**Hand-over after the visit to a builder of optical inspection machines**

They need a small stepper-driven linear stage with a Z bracket that stands it upright on the carriage of a horizontal stage they already use. It raises and lowers a camera head to focus it. Volume: 300 a year.

What it must do:
- Travel 25 mm at 20 mm/s with a 5 kg head, centre of mass up to 40 mm off the mounting face.
- Thrust 60 N without play, and 150 N for short pushes.
- Survive a 200 N hand push, square on the middle of the mounting face.
- Full motor steps of 0.02 mm or finer; sideways wander under 0.02 mm over the travel.
- Keep the head up when power is cut.
- Survive running into either end at full motor current.

Size, without cable: 210 mm long at any position, 90 mm wide, 40 mm from the stage's underside to the camera plate, 190 mm above the lower carriage. Mass with bracket: 1.6 kg.

What it must fit:
- Camera plate: M4 on a 70 mm square; six more M4 in two rows 50 mm apart, 25 mm pitch; two 4 mm dowels, diagonally opposed, 35 mm apart along the travel and 70 mm across. Heads are swapped weekly.
- Lower carriage: 80 mm square, M4 threads on a 70 mm square. Beside it, space is free to 25 mm below its top.
- Their stock NEMA 17 motor: 40 mm long, 0.4 N m, 1.3 A, 24 V, shaft 5 x 24 mm. We also want to offer a NEMA 11 version with few changes.
- Limit switches may be added later.

It works indoors, clean and dry. No oil may run on to the lower stage. Without its camera it must rest on a bench on its bracket.

Cost aim: 600 euros to make, motor included.

We have the usual precision shop: sheet metal, printing, turning, grinding and milling. Castings, extrusions, mouldings, coatings and drive parts come from suppliers.

# The design

**What the camera head asks of the axis**

Head and carriage weigh about 5.2 kg, so 51 N pulls along the travel all the time. That leaves 9 N of the 60 N for acceleration and friction. With its centre 40 mm off the face, 60 mm from the screw that holds it up, the head tilts the carriage with 49 N x 60 mm = 2.9 N m.

The hardest case is a stall at an end. The motor's 0.4 N m, over 0.59 mm of lead and friction arm, makes about 680 N.

**Choosing the guide, the drive and the bracket**

| Choice | Option | Result |
|---|---|---|
| Guide | Crossed rollers | Chosen: 8 mm high, adjustable preload, no recirculation |
| | Miniature ball rails | Carry the load, but balls entering the load zone ripple, which fine focusing shows |
| Drive | Lead screw, 2 mm lead | Chosen: 2/200 = 0.01 mm a step |
| | Ball screw, 2 mm lead | 51 N turns it back with 51 x 0.32 x 0.9 = 15 N mm, against some 14 of motor detent: needs a brake, and costs more |
| | Belt, 16 teeth of 2 mm | 32/200 = 0.16 mm a step: too coarse |
| Bracket | Plate on two ribs | Chosen |
| | Bent 6 mm aluminium plate | Bends 1.4 mm under 200 N at 128 mm |
| | One billet, 155 x 91 x 80 mm | 3 kg of stock, mostly chips |

The motor sits in line with the screw. Folding it back would add a belt and two pulleys to save length that we have. It points down, so its last 20 mm hang in the free space beside the lower carriage.

**Ways that cannot creep**

Two bought size 3 ways, 75 mm long, stand 52.4 mm apart. Each cage holds ten 3 mm rollers. Upright, a loose cage would work its way down, so I buy the type with a pinion in the cage and racks in the rails. Three rails bear on shoulders; three set screws push the fourth.

The 200 N push gives 200/(10 x 0.71) = 28 N a roller at mid travel. With the offset at the ends and the camera's moment, it stays under 90 N before preload; this size allows over 100 N.

**A screw without play that holds the head**

The screw is Tr 6 x 2 with a dry PTFE coat, so no oil is needed. The bought acetal nut has two halves, pushed apart by a spring with 10 N/mm x 7.5 mm = 75 N. Up to that thrust there is no play.

- **Holding:** the head relieves one half, so the flanks carry 75 + 24 N. At a friction of 0.11 they resist with 0.114 x 99 x 2.45 = 28 N mm, against the head's 16 N mm.
- **Driving:** at a pessimistic friction of 0.15, 60 N needs 19 + 0.155 x 210 x 2.45 = 99 N mm and 150 N needs 162 N mm. I expect about 250 N mm from the motor at 600 rpm.
- **Wear:** the smaller half is the worse: 75 N on 50 mm² at 0.154 m/s is 0.23 MPa m/s; the grade bears 0.4.

Two angular contact bearings, 5 x 16 x 5 mm, take thrust both ways. A threaded ring clamps their outer rings; a spacer and locknut clamp the inner ones. The screw's far end is free, so no third bearing has to be aligned.

**Running into the ends**

The nut block's leg meets two polyurethane pins at each end, 1 mm beyond the stroke. Lugs in the base back them. The axis also finds its zero here, slowly and at reduced current, which saves a switch.

At the upper end the stall pulls the drive housing off the base. Its two M4 screws lie 9 mm below the axis and 5 mm above the lower edge, so each sees 680 x 14/5/2 = 950 N. Slots for the motor end's long screws cut in just inside the flange's root. Counting only the 5 mm of its root above them, it bends at 950 x 6.75/(5 x 7.5²/6) = 137 MPa, half the alloy's yield.

**Two motor sizes on one housing**

The housing's rear face is NEMA 11. An 8.5 mm plate adapts it to NEMA 17, so the small version leaves the plate out. Its motor's shaft must be 11 to 17 mm long, to fill the coupling's hub without touching the screw. A helical beam coupling joins shafts of 4 and 5 mm; its clamp screws are reached through the housing's top.

**Pieces and how they are made**

At 300 a year, base and carriage would each use 24 m of extrusion, and their rail seats would still need milling. Casting needs patterns and the same milling. So the cost aim points to plate and bar.

| Piece | Material | Process | What it asks of the shape |
|---|---|---|---|
| Base, carriage | 6061-T6 | Milled, anodised | Both rail seats open to one side, for one set-up |
| Ribs, bracket plate | 6061-T6 | Milled, anodised | Flat profiles |
| Drive housing, motor plate | 6061-T6 | Milled, anodised | Housing's bearing seat, thread and pilot bored from one end |
| Nut block | 6061-T6 | Milled, anodised | Nut's seat and thread cut together |
| Lead screw | 303 stainless | Turned, ground, coated | Centres in both ends |
| Retainer | 303 stainless | Turned, slotted | One chucking |
| Spacer | 303 stainless | Turned, ground | Parallel faces |

Motor, ways, bearings, nut, coupling, buffers and fasteners are bought. Wire inserts line the camera's M4 threads, because heads are swapped weekly.

**Cable**

Four leads leave the side of the motor's rear cap and run in one shielded 5.2 mm cable to a D plug. A lead from the cable's shield earths the motor's frame. Nothing electrical rides on the carriage.

**Assembly and service**

1. Build the drive: bearings, ring, screw, locknut, coupling, motor on its plate, nut.
2. Lay the carriage on its back, fit the nut block and both ways, lower the base on and set the preload.
3. Dowel and screw the plate to the ribs, then the stage to the plate. Rolling the carriage 12.5 mm aside uncovers two corner screws at a time.
4. Push the drive in and screw the nut's stem into its block. A set screw, reached through the base, locks it.
5. Wind the carriage to the motor end and tighten the flange screws through the motor plate. The housing floats 0.25 mm on them, so the nut centres the screw.

Once the earth lug is off, which stands in the key's way, the drive comes out the same way, with the ways left undisturbed.

**Check against the brief**

| Target | Verdict |
|---|---|
| 25 mm travel | Met |
| 20 mm/s, 60 N and 150 N | To be tested; 162 N mm needed of about 250 |
| No play at 60 N | Met: 75 N preload |
| 200 N push | To be tested; under 90 N a roller before preload, of some 100 allowed, so the set screws' torque must be worked out to keep the preload within the rest |
| Step of 0.02 mm | Met: 0.01 mm |
| Wander of 0.02 mm | To be tested |
| Head stays up without power | To be tested; 28 N mm against 16 |
| Running into the ends | To be tested; flange at 137 MPa |
| 210 long, 90 wide, 40 high | Met: 189, 80, 35 mm |
| 190 above the lower carriage, 25 below its top | Met: 169 and 20 mm |
| 1.6 kg | Met by estimate: about 1.4 kg, from volumes |
| Camera, lower carriage and motor fits | Met: M4 on 70 mm squares, six M4 in rows 50 mm apart at 25 mm pitch, dowels 35 x 70 mm; motor on 31 mm square, 22 mm pilot |
| NEMA 11 version | To be tested; its face fits the housing, but its shaft must be 11 to 17 mm long, and such motors hold about 120 N mm at most, short of the 162 for 150 N: this version must be offered with a lower thrust |
| Later limit switches | Met: tapped holes in carriage, base (M3) and housing (M2.5), and 90 - 80 = 10 mm of width left |
| No oil | To be tested; the screw runs dry, but the ways are greased and open |
| Rests on a bench | Met: on the ribs' slanted edges; the weight falls about 60 mm along their 162 mm base |
| 600 euros | Not costed: quotes and machining times must be added up before release; served by the lead screw, stops in place of switches, and no tooling |

Weak spots that stay open:
- Above 75 N toward the motor, the nut opens 0.07 mm of play.
- Holding without power rests on friction; there is no brake. Below a friction of 0.065 the nut alone lets the head sink; if the test finds that, it needs a stiffer spring.
- The ways are unsealed. If their grease bleeds, they need a drip tray.
- The motor stands 1.2 mm above the camera face, so a camera plate may overhang the carriage by no more than 40 mm toward it, which the buyer has yet to confirm.
- The carriage passes only 0.5 mm above the housing.
- The cable's jacket has no clamp at the motor, so a clip must be added; until then the customer must tie it to the bracket.

design.py (build123d, millimetres) builds the pieces and their assembly, and ends with product, the parts list, where each made piece names the folder of its shop programs. Its other words: bodies: what moves as one, the first standing still; joins: how the copies of a body hold; joints: a tree, each at 0 in the pose drawn; stops: copies that meet at the end of a range; couples: gears, screws, belts and cables; cables: drawn only; order: each copy with the way it comes from, and how far; show: about six seconds of the product at work; planet: wheels on a carrier; carries: the load of its use; yearly: how many are made in a year; spec: the ratings, loads, sizes and flows of such a product; drives: what moves each axis; tools: tool points with their payload. Part 1 of 2:

FILE: design.py
"""Miniature stepper-driven stage on crossed rollers, with its Z bracket, lying on the bracket's ribs.

Stage coordinates: x along the travel toward the motor, from the base's centre; y across; z up from the base's underside.
"""

from math import acos, atan2, cos, degrees, pi, radians, sin, sqrt, tan
from typing import NamedTuple

from build123d import *


# ---------------------------------------------------------------- holes
EDGE_BREAK = 0.3
LEAD_IN = 0.3
DRILL_POINT = 140
COARSE_PITCH = {2.5: 0.45, 3: 0.5, 4: 0.7}


class Drilling(NamedTuple):
    """A hole: d holds to depth, its drill goes on to drilled. seat is a counterbore's (diameter, depth), point the drill's angle."""

    kind: str
    d: float
    depth: float
    drill: float
    drilled: float
    through: bool = False
    pitch: float = 0
    seat: tuple = ()
    lead_in: float = LEAD_IN
    point: float = DRILL_POINT


def plain(d, depth, seat=(), lead_in=LEAD_IN):
    return Drilling("drill", d, depth, d, depth, True, seat=seat, lead_in=lead_in)


def tapped(d, depth, through=False, pitch=None, lead_in=0.2):
    pitch = pitch or COARSE_PITCH[d]
    return Drilling("tap", d, depth, round(d - pitch, 2), depth if through else depth + 2 * pitch, through, pitch, lead_in=lead_in)


def reamed(d, depth, through=False):
    return Drilling("ream", d, depth, round(d - 0.2, 1), depth if through else depth + 0.6, through)


# ---------------------------------------------------------------- stage
SIDE = 80
STAGE_HEIGHT = 35
AXIS_Z = 15
STROKE = 25
OVERTRAVEL = 1
CARRIAGE_X = -9.5
CORNER_BREAK = 0.5
BOLT_SQUARE = 70
CORNERS = [(i * BOLT_SQUARE / 2, k * BOLT_SQUARE / 2) for i, k in ((-1, -1), (1, -1), (1, 1), (-1, 1))]

# Crossed roller ways, size 3, bought as a matched set. A resin cage holds each roller captive at its angle,
# and a pinion in the cage runs on a rack in the floor of each vee, so that the cage cannot creep
RAIL_LENGTH, RAIL_WIDTH, RAIL_HEIGHT = 75, 8.3, 8
RAIL_BREAK = 0.4
RAIL_HOLE_PITCH, RAIL_HOLE_FROM_BACK = 25, 3.5
RAIL_HOLE_XS = (-RAIL_HOLE_PITCH, 0, RAIL_HOLE_PITCH)
RAIL_HOLE = plain(4, RAIL_HEIGHT, seat=(5.8, 3.1), lead_in=0)  # tapped M4 for a screw from the seat; an M3 passes from the counterbore
RAIL_END_HOLE, RAIL_END_FROM_BACK = tapped(3, 6), 4.7
WAY_WIDTH, WAY_Y, WAY_Z = 18, 26.2, 23
INNER_BACK, OUTER_BACK = WAY_Y - WAY_WIDTH / 2, WAY_Y + WAY_WIDTH / 2
ROLLER_D, ROLLER_LENGTH, ROLLER_PITCH, ROLLER_COUNT, FIRST_ROLLER = 3, 2.8, 5, 10, 5.5
ROLLER_XS = sorted(side * (FIRST_ROLLER + k * ROLLER_PITCH) for side in (-1, 1) for k in range(ROLLER_COUNT // 2))
ROLLER_PLACES = [Location((x, 0, 0), (45 * (-1) ** k, 0, 0)) for k, x in enumerate(ROLLER_XS)]
MODULE, PINION_TEETH, PRESSURE_ANGLE, BACKLASH, RACK_GAPS = 0.3, 18, 20, 0.04, 23
PINION_R, PINION_WIDTH, AXLE_D, AXLE_LENGTH = MODULE * PINION_TEETH / 2, 0.7, 0.8, 2
VEE_APEX = WAY_WIDTH / 2 - ROLLER_D / sqrt(2)
VEE_RELIEF_WIDTH, VEE_FLOOR = 1, WAY_WIDTH / 2 - PINION_R + MODULE  # the grinding wheel's run-out, whose floor is the rack's tips
CAGE_LENGTH, CAGE_HEIGHT, CAGE_THICKNESS, CAGE_CORNER = 57, 7, 1, 1
CAGE_CORE, CAGE_PLAY = 2.4, 0.1  # a square core fills the vees; the end screws' heads cover 1.3 of it
END_SCREW_D, END_SCREW_LENGTH = 3, 5
END_HEAD_D, END_HEAD_HEIGHT, END_HEAD_ROUND = 7.8, 2.3, 0.9
END_SOCKET, END_SOCKET_DEPTH = 2, 1.2

# Carriage; depths are measured from its top
WALL_DEPTH, WEB_DEPTH = 19, 5.5
SEAT_DEPTH = STAGE_HEIGHT - WAY_Z - RAIL_HEIGHT / 2
WEB_HALF = 27.6
PRELOAD_GAP, PRELOAD_SCREW_LENGTH = 0.7, 4
RELIEF_WIDTH, RELIEF_DEPTH = 37, 0.3
GRID_PITCH = 25
INSERT_PLACES = CORNERS + [(i * GRID_PITCH, k * GRID_PITCH) for k, row in ((-1, (-1, 0, 1)), (1, (1, 0, -1))) for i in row]
INSERT_OUTSIDE, INSERT_LENGTH, INSERT_SUNK = 4.9, 4, 0.6  # wire insert DIN 8140 M4 x 1 d
INSERT_BLIND = tapped(INSERT_OUTSIDE, 5.7, pitch=COARSE_PITCH[4])._replace(drilled=6.8, point=180)  # flat-bottomed, as the rail's seat lies under it
INSERT_THROUGH = tapped(INSERT_OUTSIDE, WEB_DEPTH, True, COARSE_PITCH[4])
PAYLOAD_DOWELS = [(k * BOLT_SQUARE / 4, k * BOLT_SQUARE / 2) for k in (-1, 1)]
PAYLOAD_DOWEL_HOLE = reamed(4, 5)
OUTER_RAIL_SCREWS = [(x, k * (OUTER_BACK - RAIL_HOLE_FROM_BACK)) for k in (-1, 1) for x in RAIL_HOLE_XS]
OUTER_RAIL_THREAD = tapped(3, SEAT_DEPTH, True)
BLOCK_X, BLOCK_SCREW_Y = 6.5, 5
BLOCK_SCREWS = [(BLOCK_X, k * BLOCK_SCREW_Y) for k in (-1, 1)]
BLOCK_SCREW_HOLE = plain(3.4, WEB_DEPTH - RELIEF_DEPTH, seat=(6, 3.2), lead_in=0)
BLOCK_DOWELS, BLOCK_DOWEL_PROUD = [(BLOCK_X + 7, k * 8) for k in (-1, 1)], 2.5
FLAG_XS, FLAG_DEPTH = (7, 18), 4.5
SWITCH_HOLE = tapped(3, 4)
PRELOAD_HOLE = tapped(3, SIDE / 2 - OUTER_BACK - PRELOAD_GAP, True)

# Base
LEDGE_Z, RIDGE_HALF = 10, 25.8
BASE_SEAT_Z = WAY_Z - RAIL_HEIGHT / 2
SHOULDER_Z = 23
CHANNEL_HALF, CHANNEL_Z = 14, 5
CORNER_HOLE = plain(4.5, LEDGE_Z, seat=(8.5, 6), lead_in=0)
INNER_RAIL_SCREWS = [(x, k * (INNER_BACK + RAIL_HOLE_FROM_BACK)) for k in (-1, 1) for x in RAIL_HOLE_XS]
INNER_RAIL_HOLE = plain(4.5, BASE_SEAT_Z, seat=(7.5, 4.4), lead_in=0)  # from the underside
KEY_HOLES = OUTER_RAIL_SCREWS[3:]  # before the stage goes on its bracket, a key tightens the preloaded rail through these
KEY_HOLE = plain(4, LEDGE_Z)
BASE_SWITCH_XS, BASE_SWITCH_Z = (-4, 13), 5
BASE_DOWELS = [(k * 12.5, k * 20) for k in (-1, 1)]
DOWEL_D, DOWEL_LENGTH = 3, 8
PRESS_FIT, SLIP_FIT = 0.02, 0.03  # an m6 dowel is pressed into one piece and slips into the other
DOWEL_HOLE = reamed(DOWEL_D + SLIP_FIT, DOWEL_LENGTH / 2 + 0.5)

# Nut block; x from its two screws, z from the lead screw's axis. A long sole is dowelled to the carriage, and a leg holds the nut
BLOCK_LENGTH, BLOCK_WIDTH, BLOCK_BELOW, SOLE_THICKNESS, LEG_THICKNESS = 28, 26, 9, 6, 10
BLOCK_ABOVE = STAGE_HEIGHT - WEB_DEPTH - AXIS_Z
NUT_SEAT = LEG_THICKNESS - BLOCK_LENGTH / 2
BLOCK_THREAD = tapped(3, SOLE_THICKNESS, True)
BLOCK_DOWEL_SEAT = reamed(DOWEL_D - PRESS_FIT, SOLE_THICKNESS, True)
BLOCK_DOWEL_HOLE = reamed(DOWEL_D + SLIP_FIT, BLOCK_DOWEL_PROUD + 0.5)
NUT_LOCK_X, NUT_LOCK_Z, NUT_LOCK_LENGTH = NUT_SEAT - 6.5, -1, 6
LOCK_ACCESS = plain(4, RIDGE_HALF - CHANNEL_HALF)  # through the base's ridge, under the carriage's wall, to the nut's set screw

# End stops. The block's leg meets two polyurethane buffers, level with the screw and backed by lugs in the base's channel.
# A motor stalled at full current (680 N) squeezes them by about 1.2, at 6 MPa
BUFFER_D, BUFFER_LENGTH, BUFFER_SUNK, BUFFER_GRIP = 6, 20, 3.5, 0.5
LUG_HALF, LUG_LENGTH, LUG_ROOT = 8.5, 5, 3.2
STOP_XS = [BLOCK_X + NUT_SEAT - LEG_THICKNESS / 2 + i * (STROKE / 2 + OVERTRAVEL + LEG_THICKNESS / 2 + BUFFER_D / 2) for i in (-1, 1)]
BUFFERS = [(x, k * (CHANNEL_HALF - LUG_ROOT)) for x in STOP_XS for k in (-1, 1)]
BUFFER_HOLE = plain(BUFFER_D - BUFFER_GRIP, BUFFER_SUNK, lead_in=0)

# Drive housing; x from its front face, z from the screw's axis. Its rear face is NEMA 11.
HOUSING_LENGTH, HOUSING_WIDTH, HOUSING_HEIGHT = 47, 33.5, 28
FLANGE_WIDTH, FLANGE_THICKNESS, FLANGE_HEIGHT = 56, 7.5, 8.5
FLANGE_ROOT, FLANGE_CHAMFER = 2.2, 1.5
FLANGE_SCREWS = [(k * 23.5, -9) for k in (-1, 1)]
FLANGE_HOLE = plain(4.5, FLANGE_THICKNESS)  # the screw in its nut pilots the housing, which floats 0.25 each way until it is tightened
FLANGE_THREAD = tapped(4, 9)
LOCK_WASHER, LOCK_WASHER_D, LOCK_WASHER_BORE, LOCK_WASHER_GAP = 1.2, 7, 4.1, 0.5  # DIN 7980 M4, pressed flat
NEMA11_SQUARE, PILOT_D = 23, 22
NEMA11_HOLES = [(i * NEMA11_SQUARE / 2, k * NEMA11_SQUARE / 2) for i, k in ((-1, -1), (1, -1), (1, 1), (-1, 1))]
SLOT_WIDTH, SLOT_LENGTH = 6.4, 21
LONG_SCREW_HOLE = plain(2.7, HOUSING_LENGTH - SLOT_LENGTH)
COUPLING_X, CLAMP_SPAN, CLAMP_OFFSET = 32, 15, 6
CLAMP_HOLES = [(COUPLING_X + i * CLAMP_SPAN / 2, k * CLAMP_OFFSET) for i, k in ((-1, -1), (1, -1), (1, 1), (-1, 1))]
CLAMP_HOLE = plain(7, HOUSING_HEIGHT / 2)
SIDE_KEY_PLACE = (COUPLING_X + CLAMP_SPAN / 2, 7)
SIDE_KEY_HOLE = plain(4, HOUSING_WIDTH / 2 - 5)
CLIP_XS, CLIP_Z = (22.5, 32), -8.5
CLIP_HOLE = tapped(2.5, 3)
FRONT_WALL, FRONT_BORE = 2, 13
BEARING_BORE, BEARING_D, BEARING_WIDTH = 5, 16, 5  # push fits, as the locknut draws the pair together: journal ground h5, seat bored H7
BEARINGS_END = FRONT_WALL + 2 * BEARING_WIDTH
RETAINER_THREAD, FINE_PITCH = 18, 1
SEAT_END, THREAD_START, THREAD_END = 11.5, 13.5, 20
BORE_LEAD_IN = 0.5

# Bearing retainer, spacer and locknut
RETAINER_LENGTH, RETAINER_NOSE, RETAINER_NOSE_D, RETAINER_BORE = 7.5, 3, 15.8, 13
RETAINER_SLOT, RETAINER_SLOT_DEPTH = 3, 1.5
SPACER_D, SPACER_BORE, SPACER_LENGTH = 8, 5.05, 3.5
LOCKNUT_FLATS, LOCKNUT_HEIGHT = 8, 4.7

# Lead screw Tr 6 x 2; lengths from the face of its flange that bears on the bearings
SCREW_D, LEAD = 6, 2
GROOVE_DEPTH, GROOVE_ROOT, FLANK_ANGLE = 1.1, 0.7, 15
SCREW_COAT = 0.015  # PTFE
SCREW_FREE_END, SCREW_END_CHAMFER = 60, 1.2
COLLAR_D, COLLAR_LENGTH, COLLAR_FLATS = 8, 3, 7  # a box spanner, slid over the thread, holds this hexagon against the locknut
RUN_OUT_D, RUN_OUT_LENGTH = 3.7, 3
JOURNAL_LENGTH, LOCK_RELIEF, LOCK_RELIEF_D = 11.5, 1, 4.2
LOCK_PITCH, LOCK_END = 0.5, 19
TAIL_D, TAIL_END = 4, 27
CENTRE_D, CENTRE_ANGLE = 2, 60

# Anti-backlash nut Tr 6 x 2 of PTFE-filled acetal, bought; lengths from the shoulder that seats on the block. A coil spring holds a keyed follower
# against the far flanks with 75 N, so there is no play up to that thrust, and it follows wear at 1 N for 0.1 mm. Upright, the payload relieves the fixed half.
# At 60 N and 20 mm/s its flanks (94 and 50 mm2) run at 0.24 MPa m/s at most, of the 0.4 that this grade bears
NUT_D, NUT_LENGTH, NUT_SHOULDER = 14, 19, 5
STEM_D, STEM_LENGTH, STEM_BORE, STEM_HOLLOW = 12, 9.5, 7, 5  # the set screw bears on the hollow part, clear of the lead thread
STEM_RELIEF_D, STEM_RELIEF, STEM_SLOT, STEM_SLOT_DEPTH = 10.4, 2, 2, 1.5
STEM_THREAD = tapped(STEM_D, LEG_THICKNESS, True, FINE_PITCH, lead_in=LEAD_IN)
NUT_LOCK_HOLE = tapped(3, (BLOCK_WIDTH - STEM_D) / 2 + 0.7, True)
NUT_MINOR, NUT_MAJOR, NUT_LEAD_IN = 4.1, 6.4, 0.6
NUT_PLAY = 2 * GROOVE_ROOT + (NUT_MAJOR - SCREW_D + 2 * GROOVE_DEPTH) * tan(radians(FLANK_ANGLE)) - LEAD - 2 * SCREW_COAT / cos(radians(FLANK_ANGLE))
BARREL_D, DOG_START, DOG_END, DOG_BORE, DOG_WIDTH, DOG_GAP, DOG_PLAY = 10, 8.5, 11.5, 6.6, 4, 0.5, 0.1
SPRING_WIRE, SPRING_D, SPRING_COILS, SPRING_FREE, SPRING_FITTED = 1.6, 14, 3.5, 19, 11.5  # closed and ground: 10 N/mm, solid at 8.8
NUT_PRELOAD = 81500 * SPRING_WIRE ** 4 / (8 * (SPRING_D - SPRING_WIRE) ** 3 * SPRING_COILS) * (SPRING_FREE - SPRING_FITTED)

# Beam coupling
COUPLING_D, COUPLING_LENGTH, HUB_LENGTH, COUPLING_RELIEF = 19, 21, 6, 6
BEAM_PITCH, BEAM_TURNS, BEAM_CUT = 2, 3, 0.4
CLAMP_SLIT, CLAMP_SEAT = 0.8, 2.5

# Motor plate; x from the housing's end, z from the screw's axis. Its rear face is NEMA 17.
PAD_THICKNESS, PLATE_REAR, EAR_END = 4, 8.5, 19
PLATE_NEAR, PLATE_FAR, PLATE_HEIGHT, PLATE_CORNER = -29.5, 37, 39, 2
EAR_Y = 25
PAD_HALF, PAD_TOP, PAD_SHELF, PAD_CREST, WING_TOP = 21, HOUSING_HEIGHT / 2, 12.3, 12.5, -2
PAD_CORNER, PAD_ROOT = 1.5, 3.2
SPIGOT_D, SPIGOT_LENGTH = PILOT_D - 0.04, 2
RECESS_DEPTH, SHAFT_WAY = 2.5, 14
NEMA17_SQUARE = 31
NEMA17_HOLES = [(i * NEMA17_SQUARE / 2, k * NEMA17_SQUARE / 2) for i, k in ((-1, -1), (1, -1), (1, 1), (-1, 1))]
MOTOR_SCREW_HOLE = plain(3.4, PLATE_REAR - PAD_THICKNESS, lead_in=0)
SUNK_MOTOR_SCREW_HOLE = plain(3.4, PLATE_REAR, seat=(6, PAD_THICKNESS), lead_in=0)
LONG_SCREW_THREAD = tapped(2.5, PLATE_REAR, True)
DRIVER_HOLE = plain(5, EAR_END)  # a key reaches the flange screws through these

# Stepper motor; x from its face
MOTOR_SIDE, MOTOR_LENGTH = 42.3, 40
FRONT_CAP, STACK_LENGTH, LAMINATION = 7.5, 23, 0.5
DIE_ROLL, DIE_ROLL_ANGLE = 0.15, 20
STACK_END = FRONT_CAP + STACK_LENGTH
CAP_CORNER_D, STACK_CORNER_D = 54, 50
CORNER_BLEND, CAP_FACE_ROUND, CAP_INNER_ROUND = 1.5, 0.9, 0.5
MOTOR_PILOT_D, MOTOR_PILOT_LENGTH, SHAFT_D, SHAFT_LENGTH = PILOT_D - 0.03, 2, 5, 24
STATOR_BORE, AIR_GAP, YOKE_FLATS, POLE_WIDTH, SHOE_R, SHOE_ARC = 26, 0.1, 36.5, 4.2, 14.6, 40
POLES, ROTOR_TEETH, TOOTH_GAP, TOOTH_DEPTH = 8, 50, 0.85, 0.7
LINER, WINDING_HEAD, COIL_BUILD = 0.5, 3.7, 2.5
CUP_LENGTH, MAGNET_D, MAGNET_LENGTH = 10, 22, 2
MOTOR_BEARING_XS, BOSS_D, CAP_HOLE_D = (1, 32), 19, 9
TIE_SEAT, TIE_LENGTH = 37.3, 33
WAVE_D, WAVE_BORE, WAVE_THICKNESS, WAVE_HEIGHT, WAVE_ROOM, WAVES = 15.5, 12.5, 0.15, 0.7, 0.5, 3
GROMMET_X, GROMMET, GROMMET_NECK, GROMMET_OPENING, GROMMET_PROUD = 34.6, (6.8, 8), (5.4, 6.6), (4, 5.4), 1
EARTH_X, EARTH_Z, EARTH_ANGLE = 35, -10, 13
LUG_D, LUG_THICKNESS, SLEEVE_D, SLEEVE_START, SLEEVE_END = 5.5, 0.7, 5.3, 5.5, 16.3
TOOTHED_D, TOOTHED_BORE, TOOTHED_THICKNESS, TOOTHED_TEETH = 6, 3.2, 0.4, 9  # DIN 6798 A; under the lug it bites through the paint

# Z bracket; a rib's x runs from its tip, its depths from its top edge
BRACKET_PLATE = 6.5
RIB_THICKNESS, RIB_LENGTH, RIB_TIP, RIB_DEPTH = 9.5, 155.5, 10, 84.5
FOOT_LENGTH, FOOT_THICKNESS = SIDE, 12
FOOT_X, FOOT_MIDDLE = RIB_LENGTH - FOOT_THICKNESS, RIB_DEPTH - FOOT_LENGTH / 2
SLOPE = degrees(atan2(RIB_DEPTH - RIB_TIP, FOOT_X))
NOTCH_X, NOTCH_DEPTH, RECESS_EDGE = 117.5, 17, 67
WINDOW_R, WINDOW_HEIGHT, WINDOW_END = 3.5, 21, 98
TOP_BAND, SLANT_BAND = 7.5, 8
STRUT_X, STRUT_WIDTH, STRUT_ANGLE = 65.4, 8, 25
CROSS_HOLE = plain(7, RIB_THICKNESS)
CROSS_HOLES = [(10.6, -5.4), *((RIB_LENGTH - 5.2, -FOOT_MIDDLE + k * 26) for k in (1, -1))]
FOOT_HOLES = [-FOOT_MIDDLE + k * BOLT_SQUARE / 2 for k in (1, 0, -1)]  # for the M4 square of another stage
FOOT_HOLE = plain(5, FOOT_THICKNESS)  # wide, as the ribs' middles stand 0.25 outside that square
RIB_Y = (SIDE - RIB_THICKNESS) / 2
RIB_SCREW_XS, RIB_DOWEL_XS = (-21, 24), (-10, 12)  # from the plate's centre
RIB_SCREWS = [(x, k * RIB_Y) for k in (-1, 1) for x in RIB_SCREW_XS]
RIB_DOWELS = [(x, k * RIB_Y) for k in (-1, 1) for x in RIB_DOWEL_XS]
RIB_THREAD = tapped(4, 9.5)
RIB_SCREW_HOLE = plain(4.5, BRACKET_PLATE, seat=(7.5, 4.4), lead_in=0)
PLATE_THREAD = tapped(4, BRACKET_PLATE, True)
PLATE_DOWEL_HOLE = reamed(DOWEL_D - PRESS_FIT, BRACKET_PLATE, True)

LABEL_THICKNESS = 0.1
STAGE_LABEL, STAGE_LABEL_X, STAGE_LABEL_YS = (29, 6), 24.5, (-8.5, -15.2)
TYPE_LABEL, TYPE_LABEL_AT = (10, 20), (14.7, 3)
CAP_LABEL, CAP_LABEL_AT = (6.5, 32), (35.4, 0)

# Lead and plug
CABLE_D, WIRE_D = 5.2, 1.2
CABLE_RUN = [(129, -28, 16.5), (121.5, -38.5, 7.2), (112.8, -46.5, -1), (100.5, -53, -10.5), (81, -60, -20), (67, -65, -24.5), (52.5, -71, -32), (36.5, -79, -45)]
CORES = [(-0.3, -1.3), (-0.9, 0), (0.5, 0.9), (1.3, -0.3)]
EARTH_LOOP = [(127.3, -28.5, 16.3), (127, -25.5, 19.5), (123.5, -24.3, 20.7), (118.5, -24, 19.5), (114, -24, 16.3), (112, -24, 12.5)]
PLUG_LENGTH, PLUG_WIDTH, PLUG_HEIGHT, PLUG_NECK = 36, 31, 15, 13  # hood of a DE-15 plug
PLUG_AT, PLUG_ANGLE = (-72, -34, 0), 90  # on the floor
FLOOR_RUN = [(68, -94), (40, -110), (2, -113), (-36, -103), (-62, -82), (-71, -60)]  # the lead's way over the floor


# ---------------------------------------------------------------- features
ON_TOP = (Align.CENTER, Align.CENTER, Align.MIN)


def cone(d, angle=DRILL_POINT):
    """The length of a drill's point."""
    return d / 2 / tan(radians(angle / 2))


def turned(outline):
    """A solid about Z from its (radius, z) outline."""
    with BuildPart() as solid:
        with BuildSketch(Plane.XZ):
            Polygon(*outline, align=None)
        revolve(axis=Axis.Z)
    return solid.part


def cavity(hole):
    """What a hole takes away: its mouth is at z = 0, and it runs down."""
    r, mouth = hole.d / 2, hole.seat[0] / 2 if hole.seat else hole.d / 2
    outline = [(0, 0), (mouth + hole.lead_in, 0)]
    if hole.lead_in:
        outline += [(mouth, -hole.lead_in)]
    if hole.seat:
        outline += [(mouth, -hole.seat[1]), (r, -hole.seat[1])]
    outline += [(r, -hole.depth)]
    if hole.through:
        return turned(outline + [(0, -hole.depth)])
    return turned(outline + [(hole.drill / 2, -hole.depth), (hole.drill / 2, -hole.drilled), (0, -hole.drilled - cone(hole.drill, hole.point))])


def holes(hole, mouths, outward=(0, 0, 1)):
    """A pattern of holes whose mouths lie at these points, on faces that look outward."""
    one = cavity(hole)
    return [Plane(mouth, z_dir=outward).location * one for mouth in mouths]


def at_z(z, places):
    return [(x, y, z) for x, y in places]


def at_x(x, places):
    return [(x, y, z) for y, z in places]


def outline(corners):
    """A face from its corners (u, v) or (u, v, radius)."""
    with BuildSketch() as sketch:
        Polygon(*[corner[:2] for corner in corners], align=None)
        for u, v, radius in (corner for corner in corners if len(corner) == 3):
            fillet(sketch.vertices().sort_by_distance((u, v, 0))[0], radius)
    return sketch.sketch


def square(side=SIDE, corner=CORNER_BREAK):
    """The corners of the stage's square, with their breaks."""
    h, c = side / 2, side / 2 - corner
    return [(-c, -h), (c, -h), (h, -c), (h, c), (c, h), (-c, h), (-h, c), (-h, -c)]


def helical_cut(section, lead, start, turns):
    """The groove that a section (radius, z) sweeps, turn by turn."""
    with BuildPart() as turn:
        with BuildLine() as path:
            Helix(lead, lead, section[0][0])
        with BuildSketch(Plane.XZ):
            Polygon(*section, align=None)
        sweep(path=path.line, is_frenet=True)
    return [Pos(0, 0, start + k * lead) * turn.part for k in range(turns)]


# ---------------------------------------------------------------- bracket
def slant_x(depth, band=0):
    """Where the rib's slanted edge, moved inward by a band, lies at that depth."""
    return (depth - RIB_TIP + band / cos(radians(SLOPE))) / tan(radians(SLOPE))


def strut_corners(side):
    """The upper and lower corner of the window on one side of the strut."""
    top = STRUT_X + side * STRUT_WIDTH / 2 / cos(radians(STRUT_ANGLE))
    drop = (top - slant_x(TOP_BAND, SLANT_BAND)) / (tan(radians(STRUT_ANGLE)) + 1 / tan(radians(SLOPE)))
    return [(top, -TOP_BAND), (slant_x(TOP_BAND + drop, SLANT_BAND), -TOP_BAND - drop)]


RIB_OUTLINE = [
    (0, 0), (0, -RIB_TIP), (slant_x(RECESS_EDGE), -RECESS_EDGE), (FOOT_X, -RECESS_EDGE, WINDOW_R), (FOOT_X, -RIB_DEPTH),
    (RIB_LENGTH, -RIB_DEPTH), (RIB_LENGTH, FOOT_LENGTH - RIB_DEPTH), (FOOT_X, FOOT_LENGTH - RIB_DEPTH),
    (FOOT_X, -NOTCH_DEPTH, WINDOW_R), (NOTCH_X, -NOTCH_DEPTH, WINDOW_R), (NOTCH_X, 0),
]
RIB_WINDOWS = [[(u, v, WINDOW_R) for u, v in corners] for corners in (
    [(slant_x(TOP_BAND, SLANT_BAND), -TOP_BAND), *strut_corners(-1)[::-1]],
    [*strut_corners(1), (WINDOW_END, -RIB_TIP - (WINDOW_END - slant_x(RIB_TIP, SLANT_BAND)) * tan(radians(SLOPE))), (WINDOW_END, -TOP_BAND)],
    [(x, -FOOT_MIDDLE + k * WINDOW_HEIGHT / 2) for x, k in ((NOTCH_X, 1), (NOTCH_X, -1), (FOOT_X, -1), (FOOT_X, 1))],
)]
RIB_SCREW_MOUTHS = [(SIDE / 2 + x, 0, 0) for x in RIB_SCREW_XS]
RIB_DOWEL_MOUTHS = [(SIDE / 2 + x, 0, 0) for x in RIB_DOWEL_XS]
FOOT_MOUTHS = [(RIB_LENGTH, v, 0) for v in FOOT_HOLES]


def make_rib():
    with BuildPart() as rib:
        with BuildSketch():
            add(outline(RIB_OUTLINE))
            for window in RIB_WINDOWS:
                add(outline(window), mode=Mode.SUBTRACT)
        extrude(amount=RIB_THICKNESS / 2, both=True)
        chamfer([edge for face in rib.faces().filter_by(Axis.Z) for edge in face.edges()], EDGE_BREAK)
        for side in (1, -1):
            add(holes(CROSS_HOLE, at_z(side * RIB_THICKNESS / 2, CROSS_HOLES), (0, 0, side)), mode=Mode.SUBTRACT)
        add(holes(RIB_THREAD, RIB_SCREW_MOUTHS, (0, 1, 0)), mode=Mode.SUBTRACT)
        add(holes(DOWEL_HOLE, RIB_DOWEL_MOUTHS, (0, 1, 0)), mode=Mode.SUBTRACT)
        add(holes(FOOT_HOLE, FOOT_MOUTHS, (1, 0, 0)), mode=Mode.SUBTRACT)
    return rib.part


def make_bracket_plate():
    with BuildPart() as plate:
        with BuildSketch():
            add(outline(square()))
        extrude(amount=-BRACKET_PLATE)
        chamfer([edge for face in plate.faces().filter_by(Axis.Z) for edge in face.edges()], EDGE_BREAK)
        add(holes(PLATE_THREAD, at_z(0, CORNERS)), mode=Mode.SUBTRACT)
        add(holes(RIB_SCREW_HOLE, at_z(0, RIB_SCREWS)), mode=Mode.SUBTRACT)
        add(holes(PLATE_DOWEL_HOLE, at_z(0, BASE_DOWELS + RIB_DOWELS)), mode=Mode.SUBTRACT)
        add(holes(PLATE_DOWEL_HOLE, at_z(-BRACKET_PLATE, RIB_DOWELS), (0, 0, -1)), mode=Mode.SUBTRACT)
    return plate.part


# ---------------------------------------------------------------- stage
BASE_SCREW_MOUTHS = [(SIDE / 2, y, AXIS_Z + z) for y, z in FLANGE_SCREWS]
LOCK_ACCESS_MOUTH = (CARRIAGE_X + BLOCK_X + NUT_LOCK_X, -RIDGE_HALF, AXIS_Z + NUT_LOCK_Z)
BASE_SWITCH_MOUTHS = [(x, -SIDE / 2, BASE_SWITCH_Z) for x in BASE_SWITCH_XS]


def channel_outline(past=0):
    """The screw's channel from above: wide where the block runs and at the motor end, narrow between the lugs. It runs to both ends, or beyond them by past."""
    first, last, end = STOP_XS[0] - LUG_ROOT, STOP_XS[1] + LUG_ROOT, SIDE / 2 + past
    half = [(-end, LUG_HALF), (first, LUG_HALF), (first, CHANNEL_HALF, LUG_ROOT), (last, CHANNEL_HALF, LUG_ROOT), (last, LUG_HALF),
            (last + LUG_LENGTH, LUG_HALF), (last + LUG_LENGTH, CHANNEL_HALF, LUG_ROOT), (end, CHANNEL_HALF)]
    return [(x, -y, *rest) for x, y, *rest in half] + half[::-1]


def make_base():
    steps = [(INNER_BACK - LEAD_IN, SHOULDER_Z), (INNER_BACK, SHOULDER_Z - LEAD_IN), (INNER_BACK, BASE_SEAT_Z),
             (RIDGE_HALF, BASE_SEAT_Z), (RIDGE_HALF, LEDGE_Z), (SIDE / 2, LEDGE_Z), (SIDE / 2, 0)]
    with BuildPart() as base:
        with BuildSketch(Plane.YZ):
            add(outline(steps + [(-y, z) for y, z in reversed(steps)]))
        extrude(amount=SIDE / 2, both=True)
        with BuildSketch():
            add(outline(square()))
        extrude(amount=SHOULDER_Z, mode=Mode.INTERSECT)
        chamfer(base.faces().sort_by(Axis.Z)[0].edges(), CORNER_BREAK)
        with BuildSketch(Plane.XY.offset(CHANNEL_Z)):
            add(outline(channel_outline()))
        extrude(amount=SHOULDER_Z - CHANNEL_Z, mode=Mode.SUBTRACT)
        add(holes(CORNER_HOLE, at_z(LEDGE_Z, CORNERS)), mode=Mode.SUBTRACT)
        add(holes(BUFFER_HOLE, at_z(CHANNEL_Z, BUFFERS)), mode=Mode.SUBTRACT)
        add(holes(INNER_RAIL_HOLE, at_z(0, INNER_RAIL_SCREWS), (0, 0, -1)), mode=Mode.SUBTRACT)
        add(holes(KEY_HOLE, at_z(0, KEY_HOLES), (0, 0, -1)), mode=Mode.SUBTRACT)
        add(holes(DOWEL_HOLE, at_z(0, BASE_DOWELS), (0, 0, -1)), mode=Mode.SUBTRACT)
        add(holes(FLANGE_THREAD, BASE_SCREW_MOUTHS, (1, 0, 0)), mode=Mode.SUBTRACT)
        add(holes(SWITCH_HOLE, BASE_SWITCH_MOUTHS, (0, -1, 0)), mode=Mode.SUBTRACT)
        add(holes(LOCK_ACCESS, [LOCK_ACCESS_MOUTH], (0, -1, 0)), mode=Mode.SUBTRACT)
    return base.part


FLAG_MOUTHS = [(x, -SIDE / 2, -FLAG_DEPTH) for x in FLAG_XS]
PRELOAD_MOUTHS = [(x, SIDE / 2, WAY_Z - STAGE_HEIGHT) for x in RAIL_HOLE_XS]


def make_carriage():
    far = OUTER_BACK + PRELOAD_GAP
    with BuildPart() as carriage:
        with BuildSketch():
            add(outline(square()))
        extrude(amount=-WALL_DEPTH)
        chamfer(carriage.faces().sort_by(Axis.Z)[-1].edges(), CORNER_BREAK)
        with BuildSketch(Plane.YZ):
            add(outline([(-OUTER_BACK, -WALL_DEPTH), (far, -WALL_DEPTH), (far, -SEAT_DEPTH), (WEB_HALF, -SEAT_DEPTH), (WEB_HALF, -WEB_DEPTH),
                         (-WEB_HALF, -WEB_DEPTH), (-WEB_HALF, -SEAT_DEPTH), (-OUTER_BACK, -SEAT_DEPTH)]))
            Rectangle(RELIEF_WIDTH, 2 * RELIEF_DEPTH)
        extrude(amount=SIDE / 2, both=True, mode=Mode.SUBTRACT)
        add(holes(INSERT_BLIND, at_z(0, INSERT_PLACES[:4])), mode=Mode.SUBTRACT)
        add(holes(INSERT_THROUGH, at_z(0, INSERT_PLACES[4:])), mode=Mode.SUBTRACT)
        add(holes(OUTER_RAIL_THREAD, at_z(0, OUTER_RAIL_SCREWS)), mode=Mode.SUBTRACT)
        add(holes(PAYLOAD_DOWEL_HOLE, at_z(0, PAYLOAD_DOWELS)), mode=Mode.SUBTRACT)
        add(holes(BLOCK_SCREW_HOLE, at_z(-RELIEF_DEPTH, BLOCK_SCREWS)), mode=Mode.SUBTRACT)
        add(holes(BLOCK_DOWEL_HOLE, at_z(-WEB_DEPTH, BLOCK_DOWELS), (0, 0, -1)), mode=Mode.SUBTRACT)
        add(holes(SWITCH_HOLE, FLAG_MOUTHS, (0, -1, 0)), mode=Mode.SUBTRACT)
        add(holes(PRELOAD_HOLE, PRELOAD_MOUTHS, (0, 1, 0)), mode=Mode.SUBTRACT)
    return carriage.part


# ---------------------------------------------------------------- the bought ways
RAIL_MOUTHS = [(x, RAIL_HOLE_FROM_BACK, RAIL_HEIGHT / 2) for x in RAIL_HOLE_XS]
TOOTH_PITCH, TOOTH_HEIGHT = pi * MODULE, 2.25 * MODULE


def make_rail():
    """Its back is y = 0, its groove looks toward +y."""
    opening, slope = RAIL_WIDTH - VEE_APEX, tan(radians(PRESSURE_ANGLE))
    mouth = TOOTH_PITCH / 4 + MODULE * slope
    root = mouth - TOOTH_HEIGHT * slope
    with BuildPart() as rail:
        Box(RAIL_LENGTH, RAIL_WIDTH, RAIL_HEIGHT, align=(Align.CENTER, Align.MIN, Align.CENTER))
        chamfer(rail.edges(), RAIL_BREAK)
        with BuildSketch(Plane.YZ):
            Polygon((VEE_APEX, 0), (RAIL_WIDTH, -opening), (RAIL_WIDTH, opening), align=None)
            with Locations((VEE_FLOOR, 0)):
                Rectangle(opening, VEE_RELIEF_WIDTH, align=(Align.MIN, Align.CENTER))
        extrude(amount=RAIL_LENGTH / 2, both=True, mode=Mode.SUBTRACT)
        with BuildSketch():
            with Locations((0, VEE_FLOOR)), GridLocations(TOOTH_PITCH, 0, RACK_GAPS, 1):
                Polygon((mouth, 0), (-mouth, 0), (-root, -TOOTH_HEIGHT), (root, -TOOTH_HEIGHT), align=None)
        extrude(amount=VEE_RELIEF_WIDTH / 2, both=True, mode=Mode.SUBTRACT)
        add(holes(RAIL_HOLE, RAIL_MOUTHS), mode=Mode.SUBTRACT)
        for end in (-1, 1):
            add(holes(RAIL_END_HOLE, [(end * RAIL_LENGTH / 2, RAIL_END_FROM_BACK, 0)], (end, 0, 0)), mode=Mode.SUBTRACT)
    return rail.part


def make_end_screw():
    r, head = END_SCREW_D / 2, END_HEAD_D / 2
    with BuildPart() as screw:
        add(turned([(0, -END_SCREW_LENGTH), (r - LEAD_IN, -END_SCREW_LENGTH), (r, LEAD_IN - END_SCREW_LENGTH), (r, 0), (head, 0), (head, END_HEAD_HEIGHT), (0, END_HEAD_HEIGHT)]))
        fillet(screw.faces().sort_by(Axis.Z)[-1].edges(), END_HEAD_ROUND)
        with BuildSketch(Plane.XY.offset(END_HEAD_HEIGHT)):
            RegularPolygon(END_SOCKET / 2, 6, major_radius=False)
        extrude(amount=-END_SOCKET_DEPTH, mode=Mode.SUBTRACT)
    return screw.part


def make_cage():
    """It stands on edge. Each pocket's sides close round its roller to an opening of 2, and the blade covers the rim of both its ends."""
    with BuildPart() as cage:
        with BuildSketch(Plane.XZ):
            RectangleRounded(CAGE_LENGTH, CAGE_HEIGHT, CAGE_CORNER)
        extrude(amount=CAGE_THICKNESS / 2, both=True)
        with BuildSketch(Plane.YZ):
            Rectangle(CAGE_CORE, CAGE_CORE, rotation=45)
        extrude(amount=CAGE_LENGTH / 2, both=True)
        with Locations(*ROLLER_PLACES):
            Cylinder((ROLLER_D + CAGE_PLAY) / 2, ROLLER_LENGTH + CAGE_PLAY, mode=Mode.SUBTRACT)
        Cylinder(PINION_R + MODULE + CAGE_PLAY, PINION_WIDTH + CAGE_PLAY, mode=Mode.SUBTRACT)
        Cylinder((AXLE_D + CAGE_PLAY / 2) / 2, AXLE_LENGTH + CAGE_PLAY, mode=Mode.SUBTRACT)
    return cage.part


def make_pinion():
    """About Z, with a tooth toward each rail."""
    base, tip = PINION_R * cos(radians(PRESSURE_ANGLE)), PINION_R + MODULE

    def flank(r, side):
        roll, pitch_roll = acos(base / r), radians(PRESSURE_ANGLE)
        angle = (TOOTH_PITCH / 2 - BACKLASH) / 2 / PINION_R + tan(pitch_roll) - pitch_roll - tan(roll) + roll
        return Vector(side * r * sin(angle), r * cos(angle))

    with BuildSketch() as tooth:
        with BuildLine():
            for side in (-1, 1):
                ThreePointArc(flank(base, side), flank(PINION_R, side), flank(tip, side))
            ThreePointArc(flank(tip, -1), (0, tip), flank(tip, 1))
            Polyline(flank(base, -1), flank(base, -1) / 2, flank(base, 1) / 2, flank(base, 1))
        make_face()
    with BuildPart() as pinion:
        with BuildSketch():
            Circle(tip - TOOTH_HEIGHT)
            with PolarLocations(0, PINION_TEETH):
                add(tooth.sketch)
        extrude(amount=PINION_WIDTH / 2, both=True)
        Cylinder(AXLE_D / 2, AXLE_LENGTH)
    return pinion.part


# ---------------------------------------------------------------- drive
def flange_outline():
    """The housing's section through its flange, in y and z."""
    bottom, top = -HOUSING_HEIGHT / 2, FLANGE_HEIGHT - HOUSING_HEIGHT / 2
    half = [(FLANGE_WIDTH / 2 - FLANGE_CHAMFER, bottom), (FLANGE_WIDTH / 2, bottom + FLANGE_CHAMFER), (FLANGE_WIDTH / 2, top),
            (HOUSING_WIDTH / 2, top, FLANGE_ROOT), (HOUSING_WIDTH / 2, -bottom)]
    return half + [(-y, *rest) for y, *rest in reversed(half)]


HOUSING_BORE = [
    (0, 0), (FRONT_BORE / 2 + LEAD_IN, 0), (FRONT_BORE / 2, LEAD_IN), (FRONT_BORE / 2, FRONT_WALL), (BEARING_D / 2, FRONT_WALL),
    (BEARING_D / 2, SEAT_END - BORE_LEAD_IN), ((RETAINER_THREAD - FINE_PITCH) / 2, SEAT_END), ((RETAINER_THREAD - FINE_PITCH) / 2, THREAD_START),
    (RETAINER_THREAD / 2, THREAD_START), (RETAINER_THREAD / 2, THREAD_END), (PILOT_D / 2, THREAD_END),
    (PILOT_D / 2, HOUSING_LENGTH - BORE_LEAD_IN), (PILOT_D / 2 + BORE_LEAD_IN, HOUSING_LENGTH), (0, HOUSING_LENGTH),
]
CLIP_MOUTHS = [(x, -HOUSING_WIDTH / 2, CLIP_Z) for x in CLIP_XS]
SIDE_KEY_MOUTH = (SIDE_KEY_PLACE[0], -HOUSING_WIDTH / 2, SIDE_KEY_PLACE[1])


def make_housing():
    with BuildPart() as housing:
        with BuildSketch(Plane.YZ):
            Rectangle(HOUSING_WIDTH, HOUSING_HEIGHT)
        extrude(amount=HOUSING_LENGTH)
        chamfer(housing.faces().sort_by(Axis.X)[-1].edges(), EDGE_BREAK)
        with BuildSketch(Plane.YZ):
            add(outline(flange_outline()))
        extrude(amount=FLANGE_THICKNESS)
        add(Rot(0, 90, 0) * turned(HOUSING_BORE), mode=Mode.SUBTRACT)
        with BuildSketch(Plane.YZ):
            for y, z in NEMA11_HOLES:
                SlotCenterPoint((y, z * 1.5), (y, z), SLOT_WIDTH)
        extrude(amount=SLOT_LENGTH, mode=Mode.SUBTRACT)
        add(holes(LONG_SCREW_HOLE, at_x(HOUSING_LENGTH, NEMA11_HOLES), (1, 0, 0)), mode=Mode.SUBTRACT)
        add(holes(FLANGE_HOLE, at_x(0, FLANGE_SCREWS), (-1, 0, 0)), mode=Mode.SUBTRACT)
        add(holes(CLAMP_HOLE, at_z(HOUSING_HEIGHT / 2, CLAMP_HOLES)), mode=Mode.SUBTRACT)
        add(holes(SIDE_KEY_HOLE, [SIDE_KEY_MOUTH], (0, -1, 0)), mode=Mode.SUBTRACT)
        add(holes(CLIP_HOLE, CLIP_MOUTHS, (0, -1, 0)), mode=Mode.SUBTRACT)
    return housing.part


def plate_outline(near=PLATE_NEAR):
    return [(y, k * PLATE_HEIGHT / 2, PLATE_CORNER) for y, k in ((near, -1), (PLATE_FAR, -1), (PLATE_FAR, 1), (near, 1))]


PAD_STEPS = [(PAD_HALF, WING_TOP, PAD_ROOT), (PAD_HALF, PAD_SHELF, PAD_CORNER), (PAD_CREST + PAD_TOP - PAD_SHELF, PAD_SHELF, PAD_ROOT), (PAD_CREST, PAD_TOP)]
PAD_OUTLINE = [*plate_outline()[:2], (PLATE_FAR, WING_TOP, PAD_CORNER), *PAD_STEPS, *((-y, *rest) for y, *rest in reversed(PAD_STEPS)), (PLATE_NEAR, WING_TOP, PAD_CORNER)]


def make_motor_plate():
    with BuildPart() as plate:
        for corners, start, end in ((PAD_OUTLINE, 0, PAD_THICKNESS), (plate_outline(), PAD_THICKNESS, PLATE_REAR), (plate_outline(EAR_Y), PLATE_REAR, EAR_END)):
            with BuildSketch(Plane.YZ.offset(start)):
                add(outline(corners))
            extrude(amount=end - start)
        with BuildSketch(Plane.YZ):
            Circle(SPIGOT_D / 2)
        extrude(amount=-SPIGOT_LENGTH)
        chamfer(plate.faces().sort_by(Axis.X)[0].edges(), BORE_LEAD_IN)
        add(holes(plain(SHAFT_WAY, PLATE_REAR + SPIGOT_LENGTH, seat=(PILOT_D, RECESS_DEPTH)), [(PLATE_REAR, 0, 0)], (1, 0, 0)), mode=Mode.SUBTRACT)
        add(holes(SUNK_MOTOR_SCREW_HOLE, at_x(0, NEMA17_HOLES[:2]), (-1, 0, 0)), mode=Mode.SUBTRACT)
        add(holes(MOTOR_SCREW_HOLE, at_x(PAD_THICKNESS, NEMA17_HOLES[2:]), (-1, 0, 0)), mode=Mode.SUBTRACT)
        add(holes(LONG_SCREW_THREAD, at_x(0, NEMA11_HOLES), (-1, 0, 0)), mode=Mode.SUBTRACT)
        add(holes(DRIVER_HOLE, at_x(0, FLANGE_SCREWS), (-1, 0, 0)), mode=Mode.SUBTRACT)
    return plate.part


RUN_OUT_START = -COLLAR_LENGTH - RUN_OUT_LENGTH
JOURNAL_LEAD_IN = (BEARING_BORE - LOCK_RELIEF_D) / 2
LEAD_SCREW_OUTLINE = [
    (0, cone(CENTRE_D, CENTRE_ANGLE) - SCREW_FREE_END), (CENTRE_D / 2, -SCREW_FREE_END),
    (SCREW_D / 2 - SCREW_END_CHAMFER, -SCREW_FREE_END), (SCREW_D / 2, SCREW_END_CHAMFER - SCREW_FREE_END),
    (SCREW_D / 2, RUN_OUT_START), (RUN_OUT_D / 2, RUN_OUT_START), (RUN_OUT_D / 2, -COLLAR_LENGTH), (COLLAR_D / 2, -COLLAR_LENGTH),
    (COLLAR_D / 2, 0), (BEARING_BORE / 2, 0), (BEARING_BORE / 2, JOURNAL_LENGTH - JOURNAL_LEAD_IN), (LOCK_RELIEF_D / 2, JOURNAL_LENGTH),
    (LOCK_RELIEF_D / 2, JOURNAL_LENGTH + LOCK_RELIEF), (BEARING_BORE / 2, JOURNAL_LENGTH + LOCK_RELIEF),
    (BEARING_BORE / 2, LOCK_END - (BEARING_BORE - TAIL_D) / 2), (TAIL_D / 2, LOCK_END), (TAIL_D / 2, TAIL_END - LEAD_IN),
    (TAIL_D / 2 - LEAD_IN, TAIL_END), (CENTRE_D / 2, TAIL_END), (0, TAIL_END - cone(CENTRE_D, CENTRE_ANGLE)),
]
THREAD_FROM = -SCREW_FREE_END - LEAD / 2
THREAD_TURNS = round((RUN_OUT_START + LEAD / 2 - THREAD_FROM) / LEAD)


def lead_groove(root, mouth):
    """The lead thread's groove between two radii."""
    half = GROOVE_ROOT / 2 + abs(mouth - root) * tan(radians(FLANK_ANGLE))
    return [(root, -GROOVE_ROOT / 2), (mouth, -half), (mouth, half), (root, GROOVE_ROOT / 2)]


def make_lead_screw():
    with BuildPart() as screw:
        add(turned(LEAD_SCREW_OUTLINE))
        with BuildSketch():
            Circle(COLLAR_D)
            RegularPolygon(COLLAR_FLATS / 2, 6, major_radius=False, mode=Mode.SUBTRACT)
        extrude(amount=-COLLAR_LENGTH, mode=Mode.SUBTRACT)
        for turn in helical_cut(lead_groove(SCREW_D / 2 - GROOVE_DEPTH, SCREW_D / 2 + 0.2), LEAD, THREAD_FROM, THREAD_TURNS):
            add(turn, mode=Mode.SUBTRACT, clean=False)
    return screw.part


NUT_THREAD_START = STEM_HOLLOW - STEM_LENGTH
NUT_THREAD_FROM = NUT_THREAD_START - LEAD / 2
SPRING_END = NUT_SHOULDER + SPRING_FITTED


def nut_thread(start, end, shift=0):
    """The turns of the nut's groove that cover this length."""
    first, last = (round((z - NUT_THREAD_FROM) / LEAD + k) for z, k in ((start, -0.9), (end, 0.9)))
    return helical_cut(lead_groove(NUT_MAJOR / 2, NUT_MINOR / 2 - 0.2), LEAD, NUT_THREAD_FROM + first * LEAD + shift, last - first)

def make_nut():
    """The fixed half: a threaded stem with slots for a tube key, a shoulder, and two dogs. It seats on the block at z = 0."""
    tip, chamfered = DOG_END - DOG_GAP, 0.7 * FINE_PITCH
    with BuildPart() as nut:
        add(turned([(STEM_BORE / 2, -STEM_LENGTH), (STEM_D / 2 - chamfered, -STEM_LENGTH), (STEM_D / 2, chamfered - STEM_LENGTH), (STEM_D / 2, -STEM_RELIEF),
                    (STEM_RELIEF_D / 2, -STEM_RELIEF), (STEM_RELIEF_D / 2, 0), (NUT_D / 2, 0), (NUT_D / 2, NUT_SHOULDER), (BARREL_D / 2, NUT_SHOULDER),
                    (BARREL_D / 2, tip), (DOG_BORE / 2, tip), (DOG_BORE / 2, DOG_START), (NUT_MINOR / 2 + NUT_LEAD_IN, DOG_START),
                    (NUT_MINOR / 2, DOG_START - NUT_LEAD_IN), (NUT_MINOR / 2, NUT_THREAD_START), (STEM_BORE / 2, NUT_THREAD_START)]))
        with BuildSketch(Plane.XY.offset(DOG_START)):
            Circle(NUT_D)
            Rectangle(2 * NUT_D, DOG_WIDTH, mode=Mode.SUBTRACT)
        extrude(amount=tip - DOG_START, mode=Mode.SUBTRACT)
        with BuildSketch(Plane.XY.offset(-STEM_LENGTH)):
            Rectangle(2 * STEM_D, STEM_SLOT)
        extrude(amount=STEM_SLOT_DEPTH, mode=Mode.SUBTRACT)
        for turn in nut_thread(NUT_THREAD_START, DOG_START):
            add(turn, mode=Mode.SUBTRACT, clean=False)
    return nut.part


def make_nut_follower():
    """The sprung half, slotted for the dogs. The spring holds it against the screw's far flanks."""
    tip = DOG_START + DOG_GAP
    with BuildPart() as follower:
        add(turned([(DOG_BORE / 2, tip), (BARREL_D / 2, tip), (BARREL_D / 2, SPRING_END), (NUT_D / 2, SPRING_END), (NUT_D / 2, NUT_LENGTH - EDGE_BREAK),
                    (NUT_D / 2 - EDGE_BREAK, NUT_LENGTH), (NUT_MINOR / 2 + NUT_LEAD_IN, NUT_LENGTH), (NUT_MINOR / 2, NUT_LENGTH - NUT_LEAD_IN),
                    (NUT_MINOR / 2, DOG_END), (DOG_BORE / 2, DOG_END)]))
        with BuildSketch(Plane.XY.offset(tip)):
            Rectangle(2 * NUT_D, DOG_WIDTH + DOG_PLAY)
        extrude(amount=DOG_END - tip, mode=Mode.SUBTRACT)
        for turn in nut_thread(DOG_END, NUT_LENGTH, NUT_PLAY / 2):
            add(turn, mode=Mode.SUBTRACT, clean=False)
    return follower.part


def make_nut_spring():
    """At its fitted length."""
    return make_ring(SPRING_D, SPRING_D - 2 * SPRING_WIRE, SPRING_FITTED)


BLOCK_OUTLINE = [(k * BLOCK_WIDTH / 2, z, 1) for k, z in ((-1, -BLOCK_BELOW), (1, -BLOCK_BELOW), (1, BLOCK_ABOVE), (-1, BLOCK_ABOVE))]
BLOCK_MOUTHS = [(x - BLOCK_X, y, BLOCK_ABOVE) for x, y in BLOCK_SCREWS]
BLOCK_DOWEL_MOUTHS = [(x - BLOCK_X, y, BLOCK_ABOVE) for x, y in BLOCK_DOWELS]
NUT_LOCK_MOUTH = (NUT_LOCK_X, -BLOCK_WIDTH / 2, NUT_LOCK_Z)


def make_nut_block():
    with BuildPart() as block:
        with BuildSketch(Plane.YZ):
            add(outline(BLOCK_OUTLINE))
        extrude(amount=BLOCK_LENGTH / 2, both=True)
        with Locations((NUT_SEAT, 0, BLOCK_ABOVE - SOLE_THICKNESS)):
            Box(BLOCK_LENGTH, BLOCK_WIDTH, BLOCK_ABOVE + BLOCK_BELOW, align=(Align.MIN, Align.CENTER, Align.MAX), mode=Mode.SUBTRACT)
        add(holes(STEM_THREAD, [(NUT_SEAT, 0, 0)], (1, 0, 0)), mode=Mode.SUBTRACT)
        add(holes(BLOCK_THREAD, BLOCK_MOUTHS), mode=Mode.SUBTRACT)
        add(holes(BLOCK_DOWEL_SEAT, BLOCK_DOWEL_MOUTHS), mode=Mode.SUBTRACT)
        add(holes(NUT_LOCK_HOLE, [NUT_LOCK_MOUTH], (0, -1, 0)), mode=Mode.SUBTRACT)
    return block.part


RETAINER_OUTLINE = [
    (RETAINER_BORE / 2, 0), (RETAINER_NOSE_D / 2 - LEAD_IN, 0), (RETAINER_NOSE_D / 2, LEAD_IN), (RETAINER_NOSE_D / 2, RETAINER_NOSE - (RETAINER_THREAD - RETAINER_NOSE_D) / 2),
    (RETAINER_THREAD / 2, RETAINER_NOSE), (RETAINER_THREAD / 2, RETAINER_LENGTH), (RETAINER_BORE / 2, RETAINER_LENGTH),
]


def make_retainer():
    with BuildPart() as retainer:
        add(turned(RETAINER_OUTLINE))
        with BuildSketch(Plane.XY.offset(RETAINER_LENGTH)):
            for angle in (0, 90):
                Rectangle(2 * RETAINER_THREAD, RETAINER_SLOT, rotation=angle)
        extrude(amount=-RETAINER_SLOT_DEPTH, mode=Mode.SUBTRACT)
    return retainer.part


def make_spacer():
    with BuildPart() as spacer:
        Cylinder(SPACER_D / 2, SPACER_LENGTH, align=ON_TOP)
        add(holes(plain(SPACER_BORE, SPACER_LENGTH), [(0, 0, SPACER_LENGTH)]), mode=Mode.SUBTRACT)
    return spacer.part


# ---------------------------------------------------------------- standard parts
CAP_HEADS = {2.5: (4.5, 2), 3: (5.5, 2.5), 4: (7, 3)}


def make_cap_screw(d, length):
    """ISO 4762."""
    head, key = CAP_HEADS[d]
    with BuildPart() as screw:
        add(turned([(0, -length), (0.38 * d, -length), (d / 2, 0.12 * d - length), (d / 2, 0), (head / 2, 0), (head / 2, 0.9 * d), (head / 2 - 0.1 * d, d), (0, d)]))
        with BuildSketch(Plane.XY.offset(d)):
            RegularPolygon(key / 2, 6, major_radius=False)
        extrude(amount=-0.55 * d, mode=Mode.SUBTRACT)
    return screw.part


def make_set_screw(d, length):
    """ISO 4026."""
    with BuildPart() as screw:
        add(turned([(0, -length), (0.38 * d, -length), (d / 2, 0.12 * d - length), (d / 2, 0), (0, 0)]))
        with BuildSketch():
            RegularPolygon(d / 4, 6, major_radius=False)
        extrude(amount=-d / 2, mode=Mode.SUBTRACT)
    return screw.part


def make_pan_screw(length):
    """ISO 7045 M3."""
    with BuildPart() as screw:
        add(turned([(0, -length), (1.15, -length), (1.5, 0.35 - length), (1.5, 0), (2.8, 0), (2.8, 2.4), (0, 2.4)]))
        fillet(screw.faces().sort_by(Axis.Z)[-1].edges(), 1.25)
        with BuildSketch(Plane.XY.offset(2.4)):
            for angle in (0, 90):
                Rectangle(3, 0.7, rotation=angle)
        extrude(amount=-1.4, mode=Mode.SUBTRACT)
    return screw.part


def make_pin(d, length, end=0.3):
    """An ISO 2338 dowel, a roller or a buffer."""
    with BuildPart() as pin:
        Cylinder(d / 2, length, align=ON_TOP)
        chamfer(pin.edges().filter_by(GeomType.CIRCLE), end)
    return pin.part


def make_ring(outside, bore, length):
    with BuildPart() as ring:
        with BuildSketch():
            Circle(outside / 2)
            Circle(bore / 2, mode=Mode.SUBTRACT)
        extrude(amount=length)
    return ring.part


def make_lock_washer():
    with BuildPart() as washer:
        add(make_ring(LOCK_WASHER_D, LOCK_WASHER_BORE, LOCK_WASHER))
        Box(LOCK_WASHER_D, LOCK_WASHER_GAP, LOCK_WASHER, align=(Align.MIN, Align.CENTER, Align.MIN), mode=Mode.SUBTRACT)
    return washer.part


def make_toothed_washer():
    with BuildPart() as washer:
        with BuildSketch():
            Circle(TOOTHED_D / 2)
            Circle(TOOTHED_BORE / 2, mode=Mode.SUBTRACT)
            with PolarLocations(TOOTHED_D / 2, TOOTHED_TEETH):
                Rectangle((TOOTHED_D - TOOTHED_BORE) / 2, TOOTHED_THICKNESS, mode=Mode.SUBTRACT)
        extrude(amount=TOOTHED_THICKNESS)
    return washer.part


def make_locknut():
    """ISO 4032 with the fine thread M5 x 0.5."""
    r, flat, h = BEARING_BORE / 2, LOCKNUT_FLATS / 2, LOCKNUT_HEIGHT
    with BuildPart() as nut:
        with BuildSketch():
            RegularPolygon(flat, 6, major_radius=False)
        extrude(amount=h)
        add(turned([(r, 0), (flat, 0), (flat + 0.7, 0.5), (flat + 0.7, h - 0.5), (flat, h), (r, h)]), mode=Mode.INTERSECT)
    return nut.part


def make_bearing_inner():
    with BuildPart() as ring:
        add(make_ring(8.5, BEARING_BORE, BEARING_WIDTH))
        chamfer(ring.edges().filter_by(GeomType.CIRCLE).group_by(SortBy.RADIUS)[0], 0.2)
    return ring.part


def make_bearing_outer():
    r, w = BEARING_D / 2, BEARING_WIDTH
    return turned([(4.35, 0.3), (6.5, 0.3), (6.5, 0), (r - 0.3, 0), (r, 0.3), (r, w - 0.3), (r - 0.3, w), (6.5, w), (6.5, w - 0.3), (4.35, w - 0.3)])


def make_coupling():
    """About Z. Each hub is slit, and its screw lies across the slit."""
    r, end, hub = COUPLING_D / 2, COUPLING_LENGTH / 2, COUPLING_LENGTH / 2 - HUB_LENGTH
    beam = [(COUPLING_RELIEF / 2 - 0.5, -BEAM_CUT / 2), (r + 0.5, -BEAM_CUT / 2), (r + 0.5, BEAM_CUT / 2), (COUPLING_RELIEF / 2 - 0.5, BEAM_CUT / 2)]
    with BuildPart() as coupling:
        add(turned([(TAIL_D / 2, -hub), (TAIL_D / 2, LEAD_IN - end), (TAIL_D / 2 + LEAD_IN, -end), (r - LEAD_IN, -end), (r, LEAD_IN - end), (r, end - LEAD_IN),
                    (r - LEAD_IN, end), (SHAFT_D / 2 + LEAD_IN, end), (SHAFT_D / 2, end - LEAD_IN), (SHAFT_D / 2, hub), (COUPLING_RELIEF / 2, hub), (COUPLING_RELIEF / 2, -hub)]))
        for side in (-1, 1):
            with Locations((0, side * r / 2, side * (hub + HUB_LENGTH / 2))):
                Box(CLAMP_SLIT, r, HUB_LENGTH, mode=Mode.SUBTRACT)
            with Locations((-r / 2, side * r / 2, side * (hub - BEAM_CUT / 2))):
                Box(r + CLAMP_SLIT, r, BEAM_CUT, mode=Mode.SUBTRACT)
            mouth = (-r, side * CLAMP_OFFSET, side * CLAMP_SPAN / 2)
            add(holes(plain(2.7, r, seat=(4.8, r - CLAMP_SEAT), lead_in=0), [mouth], (-1, 0, 0)), mode=Mode.SUBTRACT)
            add(holes(plain(2.5, 2 * r, lead_in=0), [mouth], (-1, 0, 0)), mode=Mode.SUBTRACT)
        for turn in helical_cut(beam, BEAM_PITCH, -BEAM_PITCH * BEAM_TURNS / 2, BEAM_TURNS):
            add(Rot(0, 0, 30) * turn, mode=Mode.SUBTRACT, clean=False)
    return coupling.part


def make_label(size, corner):
    with BuildPart() as label:
        with BuildSketch():
            RectangleRounded(*size, corner)
        extrude(amount=LABEL_THICKNESS)
    return label.part
